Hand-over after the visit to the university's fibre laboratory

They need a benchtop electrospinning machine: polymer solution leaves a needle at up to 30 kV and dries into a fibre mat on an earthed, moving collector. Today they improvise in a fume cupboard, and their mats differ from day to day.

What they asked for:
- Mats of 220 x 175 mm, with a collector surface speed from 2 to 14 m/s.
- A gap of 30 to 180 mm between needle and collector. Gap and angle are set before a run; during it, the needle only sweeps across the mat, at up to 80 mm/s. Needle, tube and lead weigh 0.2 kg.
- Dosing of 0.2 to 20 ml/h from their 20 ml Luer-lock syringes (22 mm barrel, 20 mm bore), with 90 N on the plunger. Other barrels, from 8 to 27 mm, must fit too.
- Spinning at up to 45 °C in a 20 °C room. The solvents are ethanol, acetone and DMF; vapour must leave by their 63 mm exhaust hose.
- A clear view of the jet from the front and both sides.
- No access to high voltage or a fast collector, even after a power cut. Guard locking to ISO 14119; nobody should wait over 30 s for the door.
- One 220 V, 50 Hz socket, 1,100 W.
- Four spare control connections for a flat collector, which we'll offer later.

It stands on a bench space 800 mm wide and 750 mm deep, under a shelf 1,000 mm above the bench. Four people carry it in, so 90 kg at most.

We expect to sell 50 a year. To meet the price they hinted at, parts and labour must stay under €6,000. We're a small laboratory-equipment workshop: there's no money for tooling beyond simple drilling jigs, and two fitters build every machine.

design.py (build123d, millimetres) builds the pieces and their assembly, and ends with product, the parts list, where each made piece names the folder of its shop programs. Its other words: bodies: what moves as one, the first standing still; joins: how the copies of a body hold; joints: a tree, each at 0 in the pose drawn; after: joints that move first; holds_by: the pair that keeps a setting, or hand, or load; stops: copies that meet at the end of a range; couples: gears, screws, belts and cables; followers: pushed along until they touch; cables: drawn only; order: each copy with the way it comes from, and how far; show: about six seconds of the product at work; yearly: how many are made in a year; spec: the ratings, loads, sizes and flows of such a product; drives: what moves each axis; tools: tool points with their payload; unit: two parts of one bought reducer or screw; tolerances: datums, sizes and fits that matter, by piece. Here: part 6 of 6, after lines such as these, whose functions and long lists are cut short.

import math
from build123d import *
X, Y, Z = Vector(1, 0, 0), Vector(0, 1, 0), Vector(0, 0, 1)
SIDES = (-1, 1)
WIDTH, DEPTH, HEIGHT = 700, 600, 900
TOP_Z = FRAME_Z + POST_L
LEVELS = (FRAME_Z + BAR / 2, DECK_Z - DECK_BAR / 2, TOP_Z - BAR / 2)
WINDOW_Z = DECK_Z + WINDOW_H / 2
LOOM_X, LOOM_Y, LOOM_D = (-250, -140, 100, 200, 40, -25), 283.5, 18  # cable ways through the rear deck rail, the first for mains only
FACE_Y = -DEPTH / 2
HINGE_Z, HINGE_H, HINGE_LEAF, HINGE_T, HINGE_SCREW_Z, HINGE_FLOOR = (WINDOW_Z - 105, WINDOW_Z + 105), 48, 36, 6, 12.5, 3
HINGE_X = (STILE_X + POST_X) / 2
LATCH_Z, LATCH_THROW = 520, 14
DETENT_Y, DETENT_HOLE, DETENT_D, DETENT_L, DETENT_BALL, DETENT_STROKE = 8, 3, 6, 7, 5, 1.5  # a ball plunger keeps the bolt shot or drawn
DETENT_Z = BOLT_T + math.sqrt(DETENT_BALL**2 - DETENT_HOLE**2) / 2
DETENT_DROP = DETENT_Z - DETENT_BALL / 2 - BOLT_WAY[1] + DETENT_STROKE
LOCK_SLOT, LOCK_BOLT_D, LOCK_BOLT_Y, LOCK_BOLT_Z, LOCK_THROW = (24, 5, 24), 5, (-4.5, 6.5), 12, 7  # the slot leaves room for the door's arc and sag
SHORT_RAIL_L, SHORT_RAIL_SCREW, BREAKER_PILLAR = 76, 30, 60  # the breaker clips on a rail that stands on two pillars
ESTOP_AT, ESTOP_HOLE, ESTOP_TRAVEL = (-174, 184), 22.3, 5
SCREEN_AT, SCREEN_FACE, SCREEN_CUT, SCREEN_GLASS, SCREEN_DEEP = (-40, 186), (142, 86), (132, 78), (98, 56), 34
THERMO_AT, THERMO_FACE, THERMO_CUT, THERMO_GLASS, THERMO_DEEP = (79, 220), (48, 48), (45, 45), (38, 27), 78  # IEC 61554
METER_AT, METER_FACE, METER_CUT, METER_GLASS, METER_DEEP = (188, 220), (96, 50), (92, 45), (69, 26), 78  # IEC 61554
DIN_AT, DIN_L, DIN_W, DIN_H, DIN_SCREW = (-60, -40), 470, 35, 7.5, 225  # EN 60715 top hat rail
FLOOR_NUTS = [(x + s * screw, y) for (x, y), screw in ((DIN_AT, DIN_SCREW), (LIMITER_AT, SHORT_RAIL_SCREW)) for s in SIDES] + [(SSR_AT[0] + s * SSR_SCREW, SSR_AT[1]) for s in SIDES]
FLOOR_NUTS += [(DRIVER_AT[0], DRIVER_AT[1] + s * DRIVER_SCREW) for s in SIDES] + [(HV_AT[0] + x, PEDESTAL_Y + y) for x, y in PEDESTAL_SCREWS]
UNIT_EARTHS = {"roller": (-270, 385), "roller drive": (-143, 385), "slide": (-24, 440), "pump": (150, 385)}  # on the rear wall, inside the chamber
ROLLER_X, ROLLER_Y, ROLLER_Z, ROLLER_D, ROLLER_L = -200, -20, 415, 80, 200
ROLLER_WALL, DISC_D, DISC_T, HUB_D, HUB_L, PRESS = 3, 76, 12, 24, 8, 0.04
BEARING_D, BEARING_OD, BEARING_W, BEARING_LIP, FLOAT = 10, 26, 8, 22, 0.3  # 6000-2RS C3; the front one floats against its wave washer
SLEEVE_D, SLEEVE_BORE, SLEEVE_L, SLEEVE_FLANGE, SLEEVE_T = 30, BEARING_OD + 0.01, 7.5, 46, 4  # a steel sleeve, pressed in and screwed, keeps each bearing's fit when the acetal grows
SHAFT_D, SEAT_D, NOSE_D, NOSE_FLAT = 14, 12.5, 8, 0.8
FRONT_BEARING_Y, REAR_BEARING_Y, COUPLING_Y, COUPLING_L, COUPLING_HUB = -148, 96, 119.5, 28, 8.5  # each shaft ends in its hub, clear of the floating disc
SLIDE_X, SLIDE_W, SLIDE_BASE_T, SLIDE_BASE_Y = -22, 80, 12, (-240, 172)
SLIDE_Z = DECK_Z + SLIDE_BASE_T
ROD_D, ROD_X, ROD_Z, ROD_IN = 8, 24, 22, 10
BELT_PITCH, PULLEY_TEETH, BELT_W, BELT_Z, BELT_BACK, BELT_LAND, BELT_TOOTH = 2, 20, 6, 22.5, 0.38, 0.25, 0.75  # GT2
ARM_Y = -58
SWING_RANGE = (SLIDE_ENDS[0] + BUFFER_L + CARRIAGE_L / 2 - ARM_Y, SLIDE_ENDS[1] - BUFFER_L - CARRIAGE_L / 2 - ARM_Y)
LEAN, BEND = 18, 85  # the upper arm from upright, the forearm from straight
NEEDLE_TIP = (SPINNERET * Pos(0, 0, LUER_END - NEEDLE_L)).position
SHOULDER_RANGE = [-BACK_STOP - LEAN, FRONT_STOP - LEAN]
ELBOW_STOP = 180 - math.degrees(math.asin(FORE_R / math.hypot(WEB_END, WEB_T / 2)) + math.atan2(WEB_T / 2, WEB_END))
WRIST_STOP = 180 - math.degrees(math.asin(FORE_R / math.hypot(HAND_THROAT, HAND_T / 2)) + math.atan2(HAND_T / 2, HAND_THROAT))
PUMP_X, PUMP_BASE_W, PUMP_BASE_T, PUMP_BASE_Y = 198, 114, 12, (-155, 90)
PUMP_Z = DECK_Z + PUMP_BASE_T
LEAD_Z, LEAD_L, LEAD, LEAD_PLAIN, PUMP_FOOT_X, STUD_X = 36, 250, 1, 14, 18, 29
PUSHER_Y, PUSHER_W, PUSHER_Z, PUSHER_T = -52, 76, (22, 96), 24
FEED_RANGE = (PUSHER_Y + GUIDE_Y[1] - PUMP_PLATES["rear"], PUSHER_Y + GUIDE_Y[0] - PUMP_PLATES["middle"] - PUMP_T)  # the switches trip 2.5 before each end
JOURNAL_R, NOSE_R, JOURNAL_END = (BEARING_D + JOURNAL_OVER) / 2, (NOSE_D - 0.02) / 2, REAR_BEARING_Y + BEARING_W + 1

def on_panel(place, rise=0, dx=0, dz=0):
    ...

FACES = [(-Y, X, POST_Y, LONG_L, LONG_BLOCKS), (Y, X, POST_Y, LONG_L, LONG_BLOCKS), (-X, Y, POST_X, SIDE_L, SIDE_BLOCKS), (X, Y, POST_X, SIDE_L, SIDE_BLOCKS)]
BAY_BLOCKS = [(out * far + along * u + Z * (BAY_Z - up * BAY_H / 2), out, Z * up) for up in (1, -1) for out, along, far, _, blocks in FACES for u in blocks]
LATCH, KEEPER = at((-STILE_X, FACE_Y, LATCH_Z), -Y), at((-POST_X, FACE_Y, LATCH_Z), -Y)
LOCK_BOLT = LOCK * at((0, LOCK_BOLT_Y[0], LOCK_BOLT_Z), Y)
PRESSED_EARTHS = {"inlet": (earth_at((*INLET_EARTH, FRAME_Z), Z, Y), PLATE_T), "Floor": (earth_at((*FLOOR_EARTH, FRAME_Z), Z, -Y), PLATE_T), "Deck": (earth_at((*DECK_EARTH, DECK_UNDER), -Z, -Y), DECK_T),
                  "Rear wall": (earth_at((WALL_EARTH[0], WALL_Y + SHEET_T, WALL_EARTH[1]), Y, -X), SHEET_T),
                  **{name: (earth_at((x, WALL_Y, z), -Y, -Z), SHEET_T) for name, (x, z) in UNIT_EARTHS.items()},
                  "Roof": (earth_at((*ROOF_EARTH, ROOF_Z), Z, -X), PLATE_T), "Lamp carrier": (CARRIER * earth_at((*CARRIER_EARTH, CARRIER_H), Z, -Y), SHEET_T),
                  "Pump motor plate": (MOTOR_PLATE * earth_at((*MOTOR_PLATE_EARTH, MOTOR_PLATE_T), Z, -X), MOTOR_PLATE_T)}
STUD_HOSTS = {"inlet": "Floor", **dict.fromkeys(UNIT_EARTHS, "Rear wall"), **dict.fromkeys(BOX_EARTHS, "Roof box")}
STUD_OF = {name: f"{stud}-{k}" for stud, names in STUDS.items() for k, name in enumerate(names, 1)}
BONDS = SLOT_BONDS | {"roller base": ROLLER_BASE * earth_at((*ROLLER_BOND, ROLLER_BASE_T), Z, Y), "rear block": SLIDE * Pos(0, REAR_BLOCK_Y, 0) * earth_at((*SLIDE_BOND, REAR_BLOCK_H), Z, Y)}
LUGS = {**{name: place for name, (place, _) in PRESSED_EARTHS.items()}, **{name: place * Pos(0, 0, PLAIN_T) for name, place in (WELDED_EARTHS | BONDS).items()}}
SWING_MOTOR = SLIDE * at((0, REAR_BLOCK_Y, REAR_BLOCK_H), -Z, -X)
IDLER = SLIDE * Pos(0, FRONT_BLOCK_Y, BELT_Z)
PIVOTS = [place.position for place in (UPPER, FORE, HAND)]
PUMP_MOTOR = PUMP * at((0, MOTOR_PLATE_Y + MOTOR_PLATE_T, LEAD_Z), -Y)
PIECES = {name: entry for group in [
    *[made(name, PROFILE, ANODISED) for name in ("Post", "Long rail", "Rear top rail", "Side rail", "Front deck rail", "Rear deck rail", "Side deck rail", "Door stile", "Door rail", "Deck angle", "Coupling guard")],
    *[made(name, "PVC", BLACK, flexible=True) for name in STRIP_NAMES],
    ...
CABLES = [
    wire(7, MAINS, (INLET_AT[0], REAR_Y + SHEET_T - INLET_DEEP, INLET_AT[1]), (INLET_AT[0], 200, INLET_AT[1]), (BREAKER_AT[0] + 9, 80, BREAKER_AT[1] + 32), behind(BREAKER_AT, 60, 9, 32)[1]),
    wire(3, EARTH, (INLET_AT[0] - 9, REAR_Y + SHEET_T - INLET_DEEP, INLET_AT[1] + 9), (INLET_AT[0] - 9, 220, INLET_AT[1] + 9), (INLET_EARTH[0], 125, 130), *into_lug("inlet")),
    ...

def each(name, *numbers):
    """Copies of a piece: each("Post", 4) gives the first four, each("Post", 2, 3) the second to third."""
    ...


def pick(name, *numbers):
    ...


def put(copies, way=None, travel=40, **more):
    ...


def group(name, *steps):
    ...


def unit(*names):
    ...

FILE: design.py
RAIL_NAMES = [["Long rail-1", "Long rail-2", "Side rail-1", "Side rail-2"], ["Front deck rail-1", "Rear deck rail-1", "Side deck rail-1", "Side deck rail-2"], ["Long rail-3", "Rear top rail-1", "Side rail-3", "Side rail-4"]]
EDGE_NUTS = [(1, 3), (2, 4), (5, 6), (7, 8)]
WALL_FIRST = len(BAY_BLOCKS) + 1
RAIL_DEVICES = unit("Mains terminals", "Roof terminals", "Light relay", each("Contactor", 2), "Safety relay", "Earth terminals", "Option terminals", "Braking relay", "Braking resistor")


def bolt_steps(kind, k, way):
    name = f"{kind} bolt {k}".lower()
    return [group(name, put(f"{kind} bolt-{k}"), put(f"{kind} lock washer-{k}", -way)), put("@" + name, way)]


def rail_steps(level, face):
    """A rail is loaded with what sits in its slots, gets its two bolts, and slides down the posts."""
    along, k = FACES[face][1], 4 * level + face
    slid = [pick("Floor nut", *EDGE_NUTS[face]) + pick("Bonding nut", 1) * (face == 2), [[], pick("Panel block", WALL_FIRST + 4), each("Angle nut", 3), each("Angle nut", 4, 6)][face],
            pick("Roof nut", *EDGE_NUTS[face]) + [each("Door stop nut", 2) + each("Bonding nut", 2, 3), pick("Panel block", WALL_FIRST + 5), [], []][face]][level]
    steps = [put(RAIL_NAMES[level][face]), put(slid + (each("Panel block", 3 * k + 1, 3 * k + 3) if level < 2 else []), along, 660)]
    if level and face > 1:
        steps += [put(f"Side gasket long-{2 * level + face - 3}", Z if level == 1 else -Z)]
    if (level, face) == (1, 1):
        steps += [put(each("Loom sleeve", len(LOOM_X)), -Z, 70)]
    if (level, face) == (2, 1):
        steps += [put(each("Cord sleeve", 2), Z, 50)]
    steps += bolt_steps("Frame", 2 * k + 1, -along) + bolt_steps("Frame", 2 * k + 2, along)
    return [group(f"rail {k + 1}", *steps), put(f"@rail {k + 1}", Z, TOP_Z - LEVELS[level] + 60)]


def panel_screws(face):
    return put(each("Panel screw", 3 * face + 1, 3 * face + 3) + each("Panel screw", 3 * face + 13, 3 * face + 15), FACES[face][0])


def pivot_steps(k, link, way):
    return [put(f"Friction washer-{2 * k - 1}", -Y), put(f"Friction washer-{2 * k}", Y), put(link, way), put(f"Pivot screw-{k}", -Y, 50), put(f"Pivot washer-{k}", Y), put(f"Pivot disc spring-{k}", Y), put(f"Pivot nut-{k}", Y)]


def earth_steps(name):
    """The stud or washer, then lug, toothed washer and nut or screw."""
    k, out = list(LUGS).index(name) + 1, Plane(LUGS[name]).z_dir
    if name in BONDS:
        n = list(BONDS).index(name) + 1
        first, last = put(f"Bonding washer-{n}", out, 20), f"Bonding screw-{n}"
    else:
        first, last = put(STUD_OF[name], -out if name in PRESSED_EARTHS else out, 20), f"Earth nut-{k}"
    return [first, *[put(copy, out, 20) for copy in (f"Earth lug-{k}", f"Earth lock washer-{k}", last)]]


def earthed(name, *steps):
    return group(name.lower(), put(name), *earth_steps(name), *steps)


def instrument_steps(case, clip, deep):
    return [put(case, -Y, deep + 10), put(clip, Y, deep + 10)]


SUPPORT_FIXINGS = ("Support washer", "Support spring washer", "Support screw")
UPPER_WAY, FORE_WAY = (PIVOTS[1] - PIVOTS[0]).normalized(), (PIVOTS[2] - PIVOTS[1]).normalized()
ORDER = [
    put(each("Post", 4)),
    *[step for level in (0, 1) for face in range(4) for step in rail_steps(level, face)],
    put(each("Panel block", WALL_FIRST, WALL_FIRST + 3) + each("Hinge nut", 4) + each("Keeper nut", 2), Z, 400),
    put(each("Side gasket short", 2), Y), put(each("Side gasket short", 3, 4), -Y), put(each("Side pane", 2), Z, 450),
    *[step for face in range(4) for step in rail_steps(2, face)],
    earthed("Floor", *earth_steps("inlet"), put(each("Floor clinch nut", len(FLOOR_NUTS)) + each("Standoff", 6), -Z, 20), put("Power supply", Z), put(each("Power supply screw", 4), -Z),
            put(unit("Mounting rail", "Limiter rail", "Heater relay", "Roller driver", "Controller board"), Z), put(each("Rail screw", 4) + each("Bay screw", 4) + each("Board screw", 6), Z), put(RAIL_DEVICES, X, DIN_L), put("Temperature limiter", X, SHORT_RAIL_L)),
    put("@floor", -Z, 200), put(each("Floor screw", 8), -Z, 15), *earth_steps("frame"), put(each("Foot plate", 4), -Z, 20), put(each("Foot plate screw", 16), -Z, 25),
    *[step for k in range(1, 5) for step in (group(f"foot {k}", put(pick("Foot stud", k) + pick("Foot base", k)), put(f"Foot nut-{k}", Z)), put(f"@foot {k}", -Z, 25))],
    group("high voltage", put("Supply pedestal"), put(unit("High-voltage supply", "High-voltage rocker", each("High-voltage readout", 2), each("High-voltage key", 4)), Z), put(each("High-voltage supply screw", 4), -Z)),
    put("@high voltage", path=[Z * 90, Y * 70, Z * 640]), put(each("Pedestal screw", 4), Z),
    put("Deck angle-1", path=[X * 30, Z * 500]), put(each("Angle screw", 3), path=[X * 60, Z * 500]), put("Deck angle-2", path=[-X * 30, Z * 500]), put(each("Angle screw", 4, 6), path=[-X * 60, Z * 500]),
    earthed("Deck"), put("@deck", Z, 470), put(each("Deck screw", 6), Z), put("Deck seal", in_place="poured"), put("Deck liner", Z, 450), put(each("Liner sleeve", 12) + unit("Lead bush"), Z),
    put(each("Lead clip", 3), Z), put(each("Lead clip screw", 3), Z),
    group("left sockets", put("Left socket plate"), put(each("Socket", 4), Y), put(each("Socket nut", 4), -Y)),
    group("right sockets", put("Right socket plate"), put(each("Socket", 5, 7) + each("Probe grommet", 2), Y), put(each("Socket nut", 5, 7), -Y)),
    earthed("Rear wall", *[step for name in UNIT_EARTHS for step in earth_steps(name)], put("Limiter probe", Y, 60), put("Limiter probe nut", -Y, 60), put("Cord clip stud", -Y, 20), put(unit("Cord clip band", "Cord clip liner"), Y, 20), put("Cord clip nut", Y, 20),
          put(each("Wall clinch nut", 8) + each("Wall grommet", 2) + unit("Lock grommet"), Y), put("@left sockets", -Y), put("@right sockets", -Y), put(each("Socket plate screw", 8), -Y),
          put("Probe holder", -Y), put(each("Probe holder screw", 2), Y), put(unit("Humidity probe", "Temperature probe"), Z), put(each("Probe set screw", 2), -Y)),
    put("@rear wall", path=[-Y * 40, Z * 450]), put(each("Wall screw", 6), -Y), put("Wall seal", in_place="poured"),

    group("front support", put("Front support"), put("Bearing sleeve-1", Y)),
    group("roller", put("Roller shaft"), put("Roller disc-1", -Y, 60), put("Roller tube", Y, 260), put("Roller disc-2", Y, 80),
          put("@front support", -Y), put(pick("Bearing inner ring", 1) + pick("Bearing outer ring", 1), -Y), put("Bearing sleeve-2", Y, 50), put(pick("Bearing inner ring", 2) + pick("Bearing outer ring", 2), Y, 50),
          put("Rear support", Y, 50), put(each("Sleeve washer", 2), Y), put(each("Sleeve screw", 2), Y)),
    group("brush", put("Brush cap"), put("Earth brush", Y), *[put(name, -Z) for name in ("Brush terminal", "Brush lug", "Brush lock washer", "Brush lug screw")]),
    group("roller drive", put("Motor bracket"), put(unit("Roller motor", "Roller motor shaft"), Y), put(each("Roller motor screw", 4), -Y), put("Coupling guard", -Y)),
    group("roller unit", put("Roller base"), *earth_steps("roller base"), put(each("Support dowel", 4), Z), put("@roller", Z), *[put(each(name, 4), Z) for name in SUPPORT_FIXINGS], put("Bearing wave washer", -Y), put("@brush", -Y), put(each("Cap screw", 2) + unit("Earth post"), -Y),
          put("Coupling", Y), put("@roller drive", Y, 50), *[put(each(name, 5, 6), Z) for name in SUPPORT_FIXINGS], put(each("Support dowel", 5, 6), -Z), put(each("Coupling set screw", 2), Z)),
    put("@roller unit", Z, 450), put(each("Roller unit spring washer", 4), Z), put(each("Roller unit screw", 4), Z),

    group("swing motor", put(unit("Swing motor", "Swing motor shaft")), put("Pulley", -Z), put("Pulley set screw", -X)),
    group("rear end", put("Rear block"), *earth_steps("rear block"), put("@swing motor", Z), put(each("Swing motor screw", 4), -Z, 50), put("Swing home switch-2", -Y), put("Swing switch nut-2", -Y)),
    group("carriage", put("Carriage"), put(each("Carriage bush", 2), -Y), put(each("Carriage bush", 3, 4), Y), put("Arm post", Z), put("Arm post screw", -Z),
          put("Outrigger", X), put("Outrigger screw", Z), put("Lead clip-4", Z), put("Lead clip screw-4", Z)),
    group("idler", put("Tensioner"), put("Idler spacer", -Z), put(unit("Idler wheel", "Idler hub"), -Z), put("Idler screw", -Z)),
    group("spinneret", put("Hand"), put("Lead lug", -Z), put("Spinneret body", -Z), put("Spinneret nut", Z), put("Ferrule", Z), put("Ferrule nut", Z), put("Luer nipple", -Z), put("Needle", -Z)),
    group("slide", put("Front block"), put("Swing home switch-1", Y), put("Swing switch nut-1", Y), put(each("Guide rod", 2), Y), put(each("Guide rod screw", 2), -Y), put(each("Buffer", 2), Y, 340),
          put("@carriage", Y, 220), put(each("Buffer", 3, 4), Y), put("@rear end", Y), put("@idler", Z), put(each("Tensioner screw", 2), Z),
          put("Timing belt", in_place="threaded"), put("Belt clamp", -Z), put(each("Belt clamp screw", 2), X), put("Slide base", -Z), put(each("Block screw", 4), -Z), put(each("Jack screw", 2), -Y),
          *pivot_steps(1, "Upper arm", UPPER_WAY), put("Friction washer-3", FORE_WAY), put("Friction washer-4", FORE_WAY), put("Forearm", FORE_WAY), *pivot_steps(2, "Forearm", FORE_WAY)[3:], *pivot_steps(3, "@spinneret", -X), put(unit("Forearm cable tie", "Post cable tie"), in_place="tied")),
    put("@slide", Z, 450), put(each("Unit washer", 4), Z), put(each("Unit screw", 4), Z),

    group("pusher", put("Pusher"), put(each("Pusher bush", 2), -Y), put(each("Pusher bush", 3, 4), Y), put("Switch target pin", Y, 60), put("Plunger retainer", -Y), put(each("Retainer screw", 2), -Y), put("Pump lead nut", Y), put(each("Lead nut screw", 2), Y)),
    group("pump middle", put("Pump middle plate"), put(unit("Lead screw bush", "Pump home switch"), Y), put("Pump switch nut-1", -Y), put(each("Flange spacer", 2), Y), put("Flange retainer", Y), put(each("Flange retainer screw", 2), Y)),
    earthed("Pump motor plate", put(unit("Pump motor", "Pump lead screw"), Y, LEAD_L + 20), put(each("Pump motor screw", 4), -Y)),
    group("pump", put("Pump rear plate"), put("Pump home switch-2", Y), put("Pump switch nut-2", Y), put(each("Pump rod", 4), -Y), put(each("Pump rod washer", 5, 8), Y), put(each("Pump rod nut", 5, 8), Y),
          put("@pump motor plate", Y, LEAD_L + 20), put(each("Pump rod washer", 9, 12), Y), put(each("Pump rod nut", 9, 12), Y), put("@pusher", -Y, 170), put("@pump middle", -Y, 110), put(each("Pump spacer", 4), -Y, 80),
          put("Pump front plate", -Y), put(each("Pump rod washer", 4), -Y), put(each("Pump rod nut", 4), -Y), put("Feed knob", -Y), put("Knob set screw", X), put("Pump base", -Z), put(each("Pump base screw", 6), -Z),
          put(each("Long clamp stud", 2) + each("Short clamp stud", 2), Z), put(unit("Syringe barrel", "Syringe plunger", "Syringe piston"), Z, 70), put("Luer adapter", -Y), put(each("Clamp bar", 2), Z, 50), put(each("Clamp nut", 4), Z)),
    put("@pump", Z, 450), put(each("Unit washer", 5, 8), Z), put(each("Unit screw", 5, 8), Z), put(each("Plug", 3), -Y, 15),

    put(each("Cable holder", 2), X), put(each("Cable holder", 3, 4), -X), put("Cable holder-5", Y), *earth_steps("top rail"), *earth_steps("strap"),
    group("door stop", put("Door stop"), put(unit("Guard lock", "Guard lock bolt"), Y), put(each("Guard lock screw", 4), Y)), put("@door stop", Y), put(each("Door stop screw", 2), Y),
    earthed("Lamp carrier", put(each("Carrier clinch nut", 10), Z), put(unit("Thermal cut-out", each("Light pillar", 2)), -Z), put(each("Cut-out screw", 2), -Z), put(each("Cut-out nut", 2), Z), put(each("Lamp holder", 5), -Z), put(each("Lamp screw", 10), -Z)),
    earthed("Roof box", *earth_steps("box to roof"), *earth_steps("box to carrier"), put(each("Box clinch nut", 2), path=[Z * 5, X * 20, -Z * 20]), put(each("Box clinch nut", 3, 4), path=[Z * 5, -X * 20, -Z * 20]), put("Box socket", -Y), put("Box socket nut", Y),
            put(each("Carrier stud", 4), -Z), put("@lamp carrier", -Z, 160), put(each("Carrier washer", 4), -Z), put(each("Carrier nut", 4), -Z)),
    group("flow switch", put("Air flow switch"), put("Air flow switch nut", X, 50)), group("exhaust", put("Exhaust spigot"), put("@flow switch", X)),
    earthed("Roof", put("Release plug", Z), put("@exhaust", Z), put("Roof fan", -Z), put("Fan filter", -Z), put(each("Roof fan screw", 4), -Z, 60), put("@roof box", Z, 60), put(each("Box screw", 4), -Z), put(each("Heat lamp", 4) + unit("Chamber lamp"), -Z, 120)),
    put("@roof", Z, 100), put(each("Roof screw", 8), Z), put("Box plug", Y, 15),

    group("breaker", put("Breaker rail"), put(unit("Breaker", "Breaker toggle"), X, SHORT_RAIL_L)),
    earthed("Control panel", put(each("Breaker stud", 2), Y), put(each("Breaker pillar", 2), Y), put("Breaker bezel", -Y), put("@breaker", Y, 90), put(each("Breaker rail screw", 2), Y),
          put("Stop button disc", -Y), put(unit("Stop button body", "Stop button head"), -Y), put("Stop button nut", Y), put("Stop button contacts", Y),
          *instrument_steps(unit("Touchscreen", "Touchscreen glass"), "Touchscreen clip", SCREEN_DEEP), *instrument_steps(unit("Temperature controller", "Temperature readout"), "Temperature controller clip", THERMO_DEEP),
          *instrument_steps(unit("Humidity meter", "Humidity readout", each("Humidity meter key", 4)), "Humidity meter clip", METER_DEEP), *instrument_steps("Warning lamp", "Warning lamp nut", 34)),

    put("@control panel", -Y, 100), panel_screws(0),
    earthed("Rear panel", put("Mains inlet", Y, 60), put("Bay fan", -Y), put(each("Inlet screw", 2) + each("Bay fan screw", 4), Y), put(each("Inlet nut", 2) + each("Bay fan nut", 4), -Y)),
    put("@rear panel", Y, 60), panel_screws(1), earthed("Left panel"), put("@left panel", -X), panel_screws(2), earthed("Right panel"), put("@right panel", X), panel_screws(3),
    earthed("Rear cover"), put("@rear cover", Y), put(each("Panel screw", WALL_FIRST, WALL_FIRST + 5), Y),

    *[group(f"door rail {k}", put(f"Door rail-{k}"), put(f"Door gasket long-{k}", way), *[put(each("Actuator nut", 2) + ["Bonding nut-4"], X, 400)] * (k == 2), *bolt_steps("Door", 2 * k - 1, -X), *bolt_steps("Door", 2 * k, X)) for k, way in ((1, Z), (2, -Z))],
    group("latch", put("Latch saddle"), put("Latch pin", Y), put(unit("Ball plunger body", "Ball plunger ball"), Y), put("Latch bolt", Y)),
    group("door", put(each("Door stile", 2)), put("@door rail 1", -Z, 60), put("Door gasket short-1", X), put("Door gasket short-2", -X), put("Door pane", Z, 380), put("@door rail 2", Z, 60),
          put(each("Hinge nut", 5, 8) + each("Latch nut", 2), Z, 340), put(each("End cap", 2), -Z), put(each("End cap", 3, 4), Z), put("Lock actuator", Y), put(each("Actuator screw", 2), Y), *earth_steps("door"), put("@latch", -Y), put(each("Latch screw", 2), -Y),
          put(each("Door strip", 2) + each("Stile end strip", 2) + unit("Strip under latch", "Strip over latch") + pick("Strip between hinges", 2), -Y)),
    put("Door lip seal long-1", Z, 12), put("Door lip seal long-2", -Z, 12), put("Door lip seal short-1", X, 12), put("Door lip seal short-2", -X, 12),
    put("@door", -Y, 80, aside={"Guard lock bolt-1": [0, 0, LOCK_THROW]}), put(each("Hinge post leaf", 2) + each("Hinge door leaf", 2), -Y), put(each("Hinge screw", 8), -Y), put("Latch keeper", -Y), put(each("Keeper screw", 2), -Y),
    put(each("Long strip", 3) + unit("Strip under keeper", "Strip over keeper", "Strip under hinges", "Strip between hinges", "Strip over hinges"), -Y),
    put(each("Long strip", 4, 6) + each("Post strip", 5, 6), Y), put(each("Side strip", 3) + each("Post strip", 2), -X), put(each("Side strip", 4, 6) + each("Post strip", 3, 4), X),
]


def joined(copies, hosts, how):
    hosts = [hosts] * len(copies) if isinstance(hosts, str) else hosts
    return [[copy, host, how] for copy, host in zip(copies, hosts)]


product = {
    "name": "Benchtop electrospinning machine with spinneret arm",
    "yearly": 50,
    "pieces": PIECES,
    "bodies": {
        "frame": ["Post-1"],
        "door": unit(each("Door stile", 2), each("Door rail", 2), each("Door bolt", 4), each("Door lock washer", 4), each("End cap", 4), each("Door gasket long", 2), each("Door gasket short", 2), "Door pane", each("Door strip", 2), each("Stile end strip", 2),
                     "Strip under latch", "Strip over latch", pick("Strip between hinges", 2), each("Hinge door leaf", 2), each("Hinge screw", 5, 8), each("Hinge nut", 5, 8), "Latch saddle", "Latch pin", "Ball plunger body", each("Latch screw", 2), each("Latch nut", 2),
                     "Lock actuator", each("Actuator screw", 2), each("Actuator nut", 2), [f"Bonding {name}-4" for name in ("nut", "washer", "screw")], [f"Earth {name}-{list(LUGS).index('door') + 1}" for name in ("lug", "lock washer")]),
        "guard bolt": unit("Guard lock bolt"),
        "latch": unit("Latch bolt"),
        "latch ball": unit("Ball plunger ball"),
        "stop button": unit("Stop button head"),
        "roller": unit("Roller shaft", "Roller tube", each("Roller disc", 2), each("Bearing inner ring", 2), "Coupling", each("Coupling set screw", 2), "Roller motor shaft"),
        "swing rotor": unit("Swing motor shaft", "Pulley", "Pulley set screw"),
        "idler": unit("Idler wheel"),
        "carriage": unit("Carriage", each("Carriage bush", 4), "Belt clamp", each("Belt clamp screw", 2), "Arm post", "Arm post screw", "Post cable tie", "Outrigger", "Outrigger screw", pick("Lead clip", 4), pick("Lead clip screw", 4)),
        "upper arm": unit("Upper arm", each("Pivot screw", 2), each("Friction washer", 4), each("Pivot washer", 2), each("Pivot disc spring", 2), each("Pivot nut", 2)),
        "forearm": unit("Forearm", "Forearm cable tie"),
        "hand": unit("Hand", pick("Pivot screw", 3), each("Friction washer", 5, 6), pick("Pivot washer", 3), pick("Pivot disc spring", 3), pick("Pivot nut", 3), "Spinneret body", "Lead lug", "Spinneret nut", "Ferrule", "Ferrule nut", "Luer nipple", "Needle"),
        "pump rotor": unit("Pump lead screw", "Feed knob", "Knob set screw"),
        "pusher": unit("Pusher", each("Pusher bush", 4), "Switch target pin", "Pump lead nut", each("Lead nut screw", 2), "Plunger retainer", each("Retainer screw", 2), "Syringe plunger", "Syringe piston"),
    },
    "joins": [
        *joined(each("Panel block", 30), [rail for level in (0, 1) for rail in RAIL_NAMES[level] for _ in range(3)] + pick("Post", 2, 2, 4, 4) + ["Rear deck rail-1", "Rear top rail-1"], "clamp"),
        *joined(each("Post strip", 6), pick("Post", 1, 2, 3, 4, 2, 4), "snap"),
        *joined(each("Long strip", 6) + each("Side strip", 6), [RAIL_NAMES[level][face] for face in range(4) for level in range(3)], "snap"),
        *joined(unit("Strip under keeper", "Strip over keeper", "Strip under hinges", "Strip between hinges", "Strip over hinges"), pick("Post", 1, 1, 3, 3, 3), "snap"),
        *joined(each("Door strip", 2) + each("Stile end strip", 2) + unit("Strip under latch", "Strip over latch") + pick("Strip between hinges", 2), each("Door rail", 2) + pick("Door stile", 2, 2, 1, 1, 2), "snap"),
        *joined(each("End cap", 4), pick("Door stile", 1, 2, 1, 2), "press"),
        *joined(each("Loom sleeve", len(LOOM_X)), "Rear deck rail-1", "snap"), *joined(each("Cord sleeve", 2), "Rear top rail-1", "snap"), ["Cord clip stud-1", "Rear wall-1", "press"],
        *joined(each("Floor clinch nut", len(FLOOR_NUTS)) + each("Standoff", 6), "Floor-1", "press"),
        *[[stud, f"{STUD_HOSTS.get(name, name)}-1", "press" if name in PRESSED_EARTHS else "weld"] for name, stud in STUD_OF.items()],
        *joined(each("Door lip seal long", 2) + each("Door lip seal short", 2), ["Front deck rail-1", "Long rail-3", "Post-1", "Post-3"], "snap"), ["Release plug-1", "Roof-1", "snap"],
        *joined(each("Breaker stud", 2), "Control panel-1", "weld"), *joined(each("Carrier stud", 4), "Roof box-1", "weld"),
        *joined(each("Cable holder", 5), pick("Side rail", 3, 3, 4, 4) + ["Long rail-3"], "snap"), ["Coupling guard-1", "Motor bracket-1", "glue"],
        ["Deck seal-1", "Deck-1", "glue"], ["Wall seal-1", "Rear wall-1", "glue"],  # each cures in its gap, and sticks to the frame too
        *joined(each("Wall clinch nut", 8), "Rear wall-1", "press"), *joined(each("Box clinch nut", 4), "Roof box-1", "press"), *joined(each("Carrier clinch nut", 10), "Lamp carrier-1", "press"),
        *joined(RAIL_DEVICES, "Mounting rail-1", "clamp"), ["Temperature limiter-1", "Limiter rail-1", "clamp"], ["Breaker-1", "Breaker rail-1", "clamp"], ["Breaker bezel-1", "Control panel-1", "snap"],
        *joined(unit("Touchscreen clip", "Temperature controller clip", "Humidity meter clip"), unit("Touchscreen", "Temperature controller", "Humidity meter"), "clamp"),
        *joined(each("Probe grommet", 2), "Right socket plate-1", "snap"), *joined(each("Wall grommet", 2) + unit("Lock grommet"), "Rear wall-1", "snap"),
        *joined(each("Side gasket long", 4) + each("Side gasket short", 4), pick("Side pane", 1, 2) * 4, "clamp"), *joined(each("Door gasket long", 2) + each("Door gasket short", 2), "Door pane-1", "clamp"),  # rubber lips pinch the panes
        *joined(unit("Latch pin", "Ball plunger body"), "Latch saddle-1", "press"),
        *joined(each("Roller disc", 2), "Roller shaft-1", "press"), *joined(each("Roller disc", 2), "Roller tube-1", "press"), *joined(each("Bearing inner ring", 2), "Roller shaft-1", "press"),
        *joined(each("Bearing sleeve", 2), unit("Front support", "Rear support"), "press"), *joined(each("Support dowel", 6), "Roller base-1", "press"),
        *joined(each("Carriage bush", 4), "Carriage-1", "press"), *joined(each("Buffer", 4), pick("Guide rod", 1, 2, 1, 2), "press"),
        ["Forearm cable tie-1", "Forearm-1", "tie"], ["Post cable tie-1", "Arm post-1", "tie"],
        ["Needle-1", "Luer nipple-1", "press"], ["Luer adapter-1", "Syringe barrel-1", "press"],  # Luer locks: half a turn of the hub's lugs in the collar wedges the cone and locks it
        ["Lead screw bush-1", "Pump middle plate-1", "press"], *joined(each("Pusher bush", 4) + unit("Switch target pin"), "Pusher-1", "press"),
    ],
    "joints": [
        {"name": "roller", "type": "hinge", "on": "frame", "moves": "roller", "at": [ROLLER_X, ROLLER_Y, ROLLER_Z], "axis": Y},
        {"name": "swing", "type": "slide", "on": "frame", "moves": "carriage", "at": [SLIDE_X, ARM_Y, SLIDE_Z + ROD_Z], "axis": Y, "range": SWING_RANGE},
        {"name": "swing rotor", "type": "hinge", "on": "frame", "moves": "swing rotor", "at": SWING_MOTOR.position, "axis": Z},
        {"name": "idler", "type": "hinge", "on": "frame", "moves": "idler", "at": IDLER.position, "axis": Z},
        # Each arm joint has its whole range once another has lifted the needle clear of roller and deck, and the carriage stands at the door, clear of the lamps.
        {"name": "shoulder", "type": "hinge", "on": "carriage", "moves": "upper arm", "at": PIVOTS[0], "axis": -Y, "range": SHOULDER_RANGE, "after": {"swing": SWING_RANGE[0], "elbow": -55}, "holds_by": ["Friction washer-1", "Arm post-1"]},
        {"name": "elbow", "type": "hinge", "on": "upper arm", "moves": "forearm", "at": PIVOTS[1], "axis": -Y, "range": [-BEND, ELBOW_STOP - BEND], "after": {"swing": SWING_RANGE[0], "shoulder": -40}, "holds_by": ["Friction washer-3", "Forearm-1"]},
        {"name": "wrist", "type": "hinge", "on": "forearm", "moves": "hand", "at": PIVOTS[2], "axis": -Y, "range": [s * WRIST_STOP + LEAN + BEND - 90 for s in SIDES], "after": {"elbow": -40}, "holds_by": ["Friction washer-5", "Forearm-1"]},
        {"name": "feed", "type": "slide", "on": "frame", "moves": "pusher", "at": [PUMP_X, PUSHER_Y, PUMP_Z + LEAD_Z], "axis": -Y, "range": FEED_RANGE},
        {"name": "pump rotor", "type": "hinge", "on": "frame", "moves": "pump rotor", "at": PUMP_MOTOR.position, "axis": -Y},
        {"name": "latch", "type": "slide", "on": "door", "moves": "latch", "at": LATCH.position, "axis": X, "range": [0, LATCH_THROW], "holds_by": ["Ball plunger ball-1", "Latch bolt-1"]},
        {"name": "latch ball", "type": "slide", "on": "door", "moves": "latch ball", "at": (LATCH * Pos(0, DETENT_Y, DETENT_Z)).position, "axis": -Y, "range": [0, DETENT_STROKE - DETENT_DROP]},
        {"name": "guard bolt", "type": "slide", "on": "frame", "moves": "guard bolt", "at": LOCK_BOLT.position, "axis": Z, "range": [0, LOCK_THROW]},
        {"name": "door", "type": "hinge", "on": "frame", "moves": "door", "at": [HINGE_X, FACE_Y - HINGE_T, WINDOW_Z], "axis": Z, "range": [0, 180], "after": {"latch": LATCH_THROW, "guard bolt": LOCK_THROW}},
        {"name": "stop button", "type": "slide", "on": "frame", "moves": "stop button", "at": on_panel(ESTOP_AT).position, "axis": Y, "range": [0, ESTOP_TRAVEL]},
    ],
    "stops": [
        *[{"joint": "shoulder", "at": end, "between": ["Upper arm-1", "Arm post-1"]} for end in SHOULDER_RANGE],
        *[{"joint": "elbow", "at": angle, "between": ["Forearm-1", "Upper arm-1"]} for angle in (-BEND, ELBOW_STOP - BEND)],
        *[{"joint": "wrist", "at": s * WRIST_STOP + LEAN + BEND - 90, "between": ["Hand-1", "Forearm-1"]} for s in SIDES],
        *[{"joint": "swing", "at": end, "between": ["Carriage bush-" + k, "Buffer-" + k]} for end, k in zip(SWING_RANGE, "13")],
        *[{"joint": "feed", "at": end, "between": ["Pusher-1", f"Pump {name} plate-1"]} for end, name in zip(FEED_RANGE, ("rear", "middle"))],
        *[{"joint": "latch", "at": end, "between": ["Latch bolt-1", "Latch pin-1"]} for end in (0, LATCH_THROW)],
        {"joint": "door", "at": 0, "between": ["Door rail-2", "Door stop-1"]},
        {"joint": "door", "at": 180, "between": ["Hinge door leaf-1", "Hinge post leaf-1"]},
    ],
    "couples": [
        {"follows": "swing rotor", "drive": "swing", "ratio": 360 / (BELT_PITCH * PULLEY_TEETH), "between": ["Pulley-1", "Belt clamp-1"], "belt": "Timing belt-1"},  # the clamp is no wheel: the belt pulls it 40 a turn
        {"follows": "idler", "drive": "swing rotor", "between": ["Idler wheel-1", "Pulley-1"], "belt": "Timing belt-1"},
        {"follows": "pump rotor", "drive": "feed", "ratio": -360 / LEAD, "between": ["Pump lead screw-1", "Pump lead nut-1"], "unit": True},
    ],
    "followers": [{"joint": "latch ball", "between": ["Ball plunger ball-1", "Latch bolt-1"], "toward": -1}],
    "drives": [
        {"joint": "roller", "by": ["Roller motor-1", "Roller motor shaft-1"], "rated": 0.24, "peak": 0.28, "speed": 3800 * 6, "brake": False},
        {"joint": "swing", "by": ["Swing motor-1", "Swing motor shaft-1"], "rated": 33, "peak": 60, "speed": 100, "brake": False},
        {"joint": "feed", "by": ["Pump motor-1", "Pump lead screw-1"], "rated": 180, "peak": 350, "speed": 1, "brake": False},
    ],
    "tools": [{"on": "Needle-1", "at": NEEDLE_TIP, "payload_kg": 0.2}],
    "cables": CABLES,
    "order": ORDER,
    "show": [
        {"move": {"guard bolt": LOCK_THROW, "latch": LATCH_THROW}, "seconds": 0.3}, {"move": {"door": 110}, "seconds": 0.8},
        {"move": {"shoulder": 4, "elbow": -32, "wrist": 28, "feed": -60}, "seconds": 1.2},
        {"move": {"door": 0}, "seconds": 0.8}, {"move": {"latch": 0, "guard bolt": 0}, "seconds": 0.3}, {"light": True, "seconds": 0.2},
        {"move": {"roller": 1080, "swing": 138, "feed": -45}, "seconds": 1.4, "steady": True},
        {"move": {"roller": 2520, "swing": -62, "feed": -22}, "seconds": 2, "steady": True},
        {"move": {"roller": 3240, "swing": 0, "feed": -12}, "seconds": 0.7, "steady": True},
    ],
    "tolerances": {
        "Roller tube": {"features": [{"at": [DISC_D / 2, 0, s * (ROLLER_L - DISC_T) / 2], "size": "JS6"} for s in SIDES]},
        "Roller disc": {"features": [{"at": [(DISC_D + PRESS) / 2, 0, -DISC_T / 2], "size": "js6"}, {"at": [SEAT_D / 2, 0, 0], "size": "JS6"}]},
        "Roller shaft": {"features": [{"at": [(SEAT_D + PRESS) / 2, 0, ROLLER_Y + s * ROLLER_L / 2], "size": "js6"} for s in SIDES] + [{"at": [JOURNAL_R, 0, y + BEARING_W / 2], "size": "js5"} for y in (FRONT_BEARING_Y, REAR_BEARING_Y)]},
        "Bearing sleeve": {"features": [{"at": [SLEEVE_BORE / 2, 0, SLEEVE_L / 2], "size": "JS6"}, {"at": [SLEEVE_D / 2, 0, SLEEVE_L / 2], "size": "js6"}]},
        "together": [["Roller base", "Motor bracket"]],  # the motor is lined up with the roller, then its dowel holes are reamed from below
    },
    # The depth of 600 is the frame's; stop button, latch and hinges stand out of it. The heat lamps' glass reaches 200 C, the chamber 50.
    "spec": {"size": [WIDTH, None, HEIGHT], "grams": 75000, "volts": 220, "watts": 1100, "hot": dict.fromkeys(each("Heat lamp", 4), 200), "loads": [{"joint": "feed", "newtons": 90}]},
}
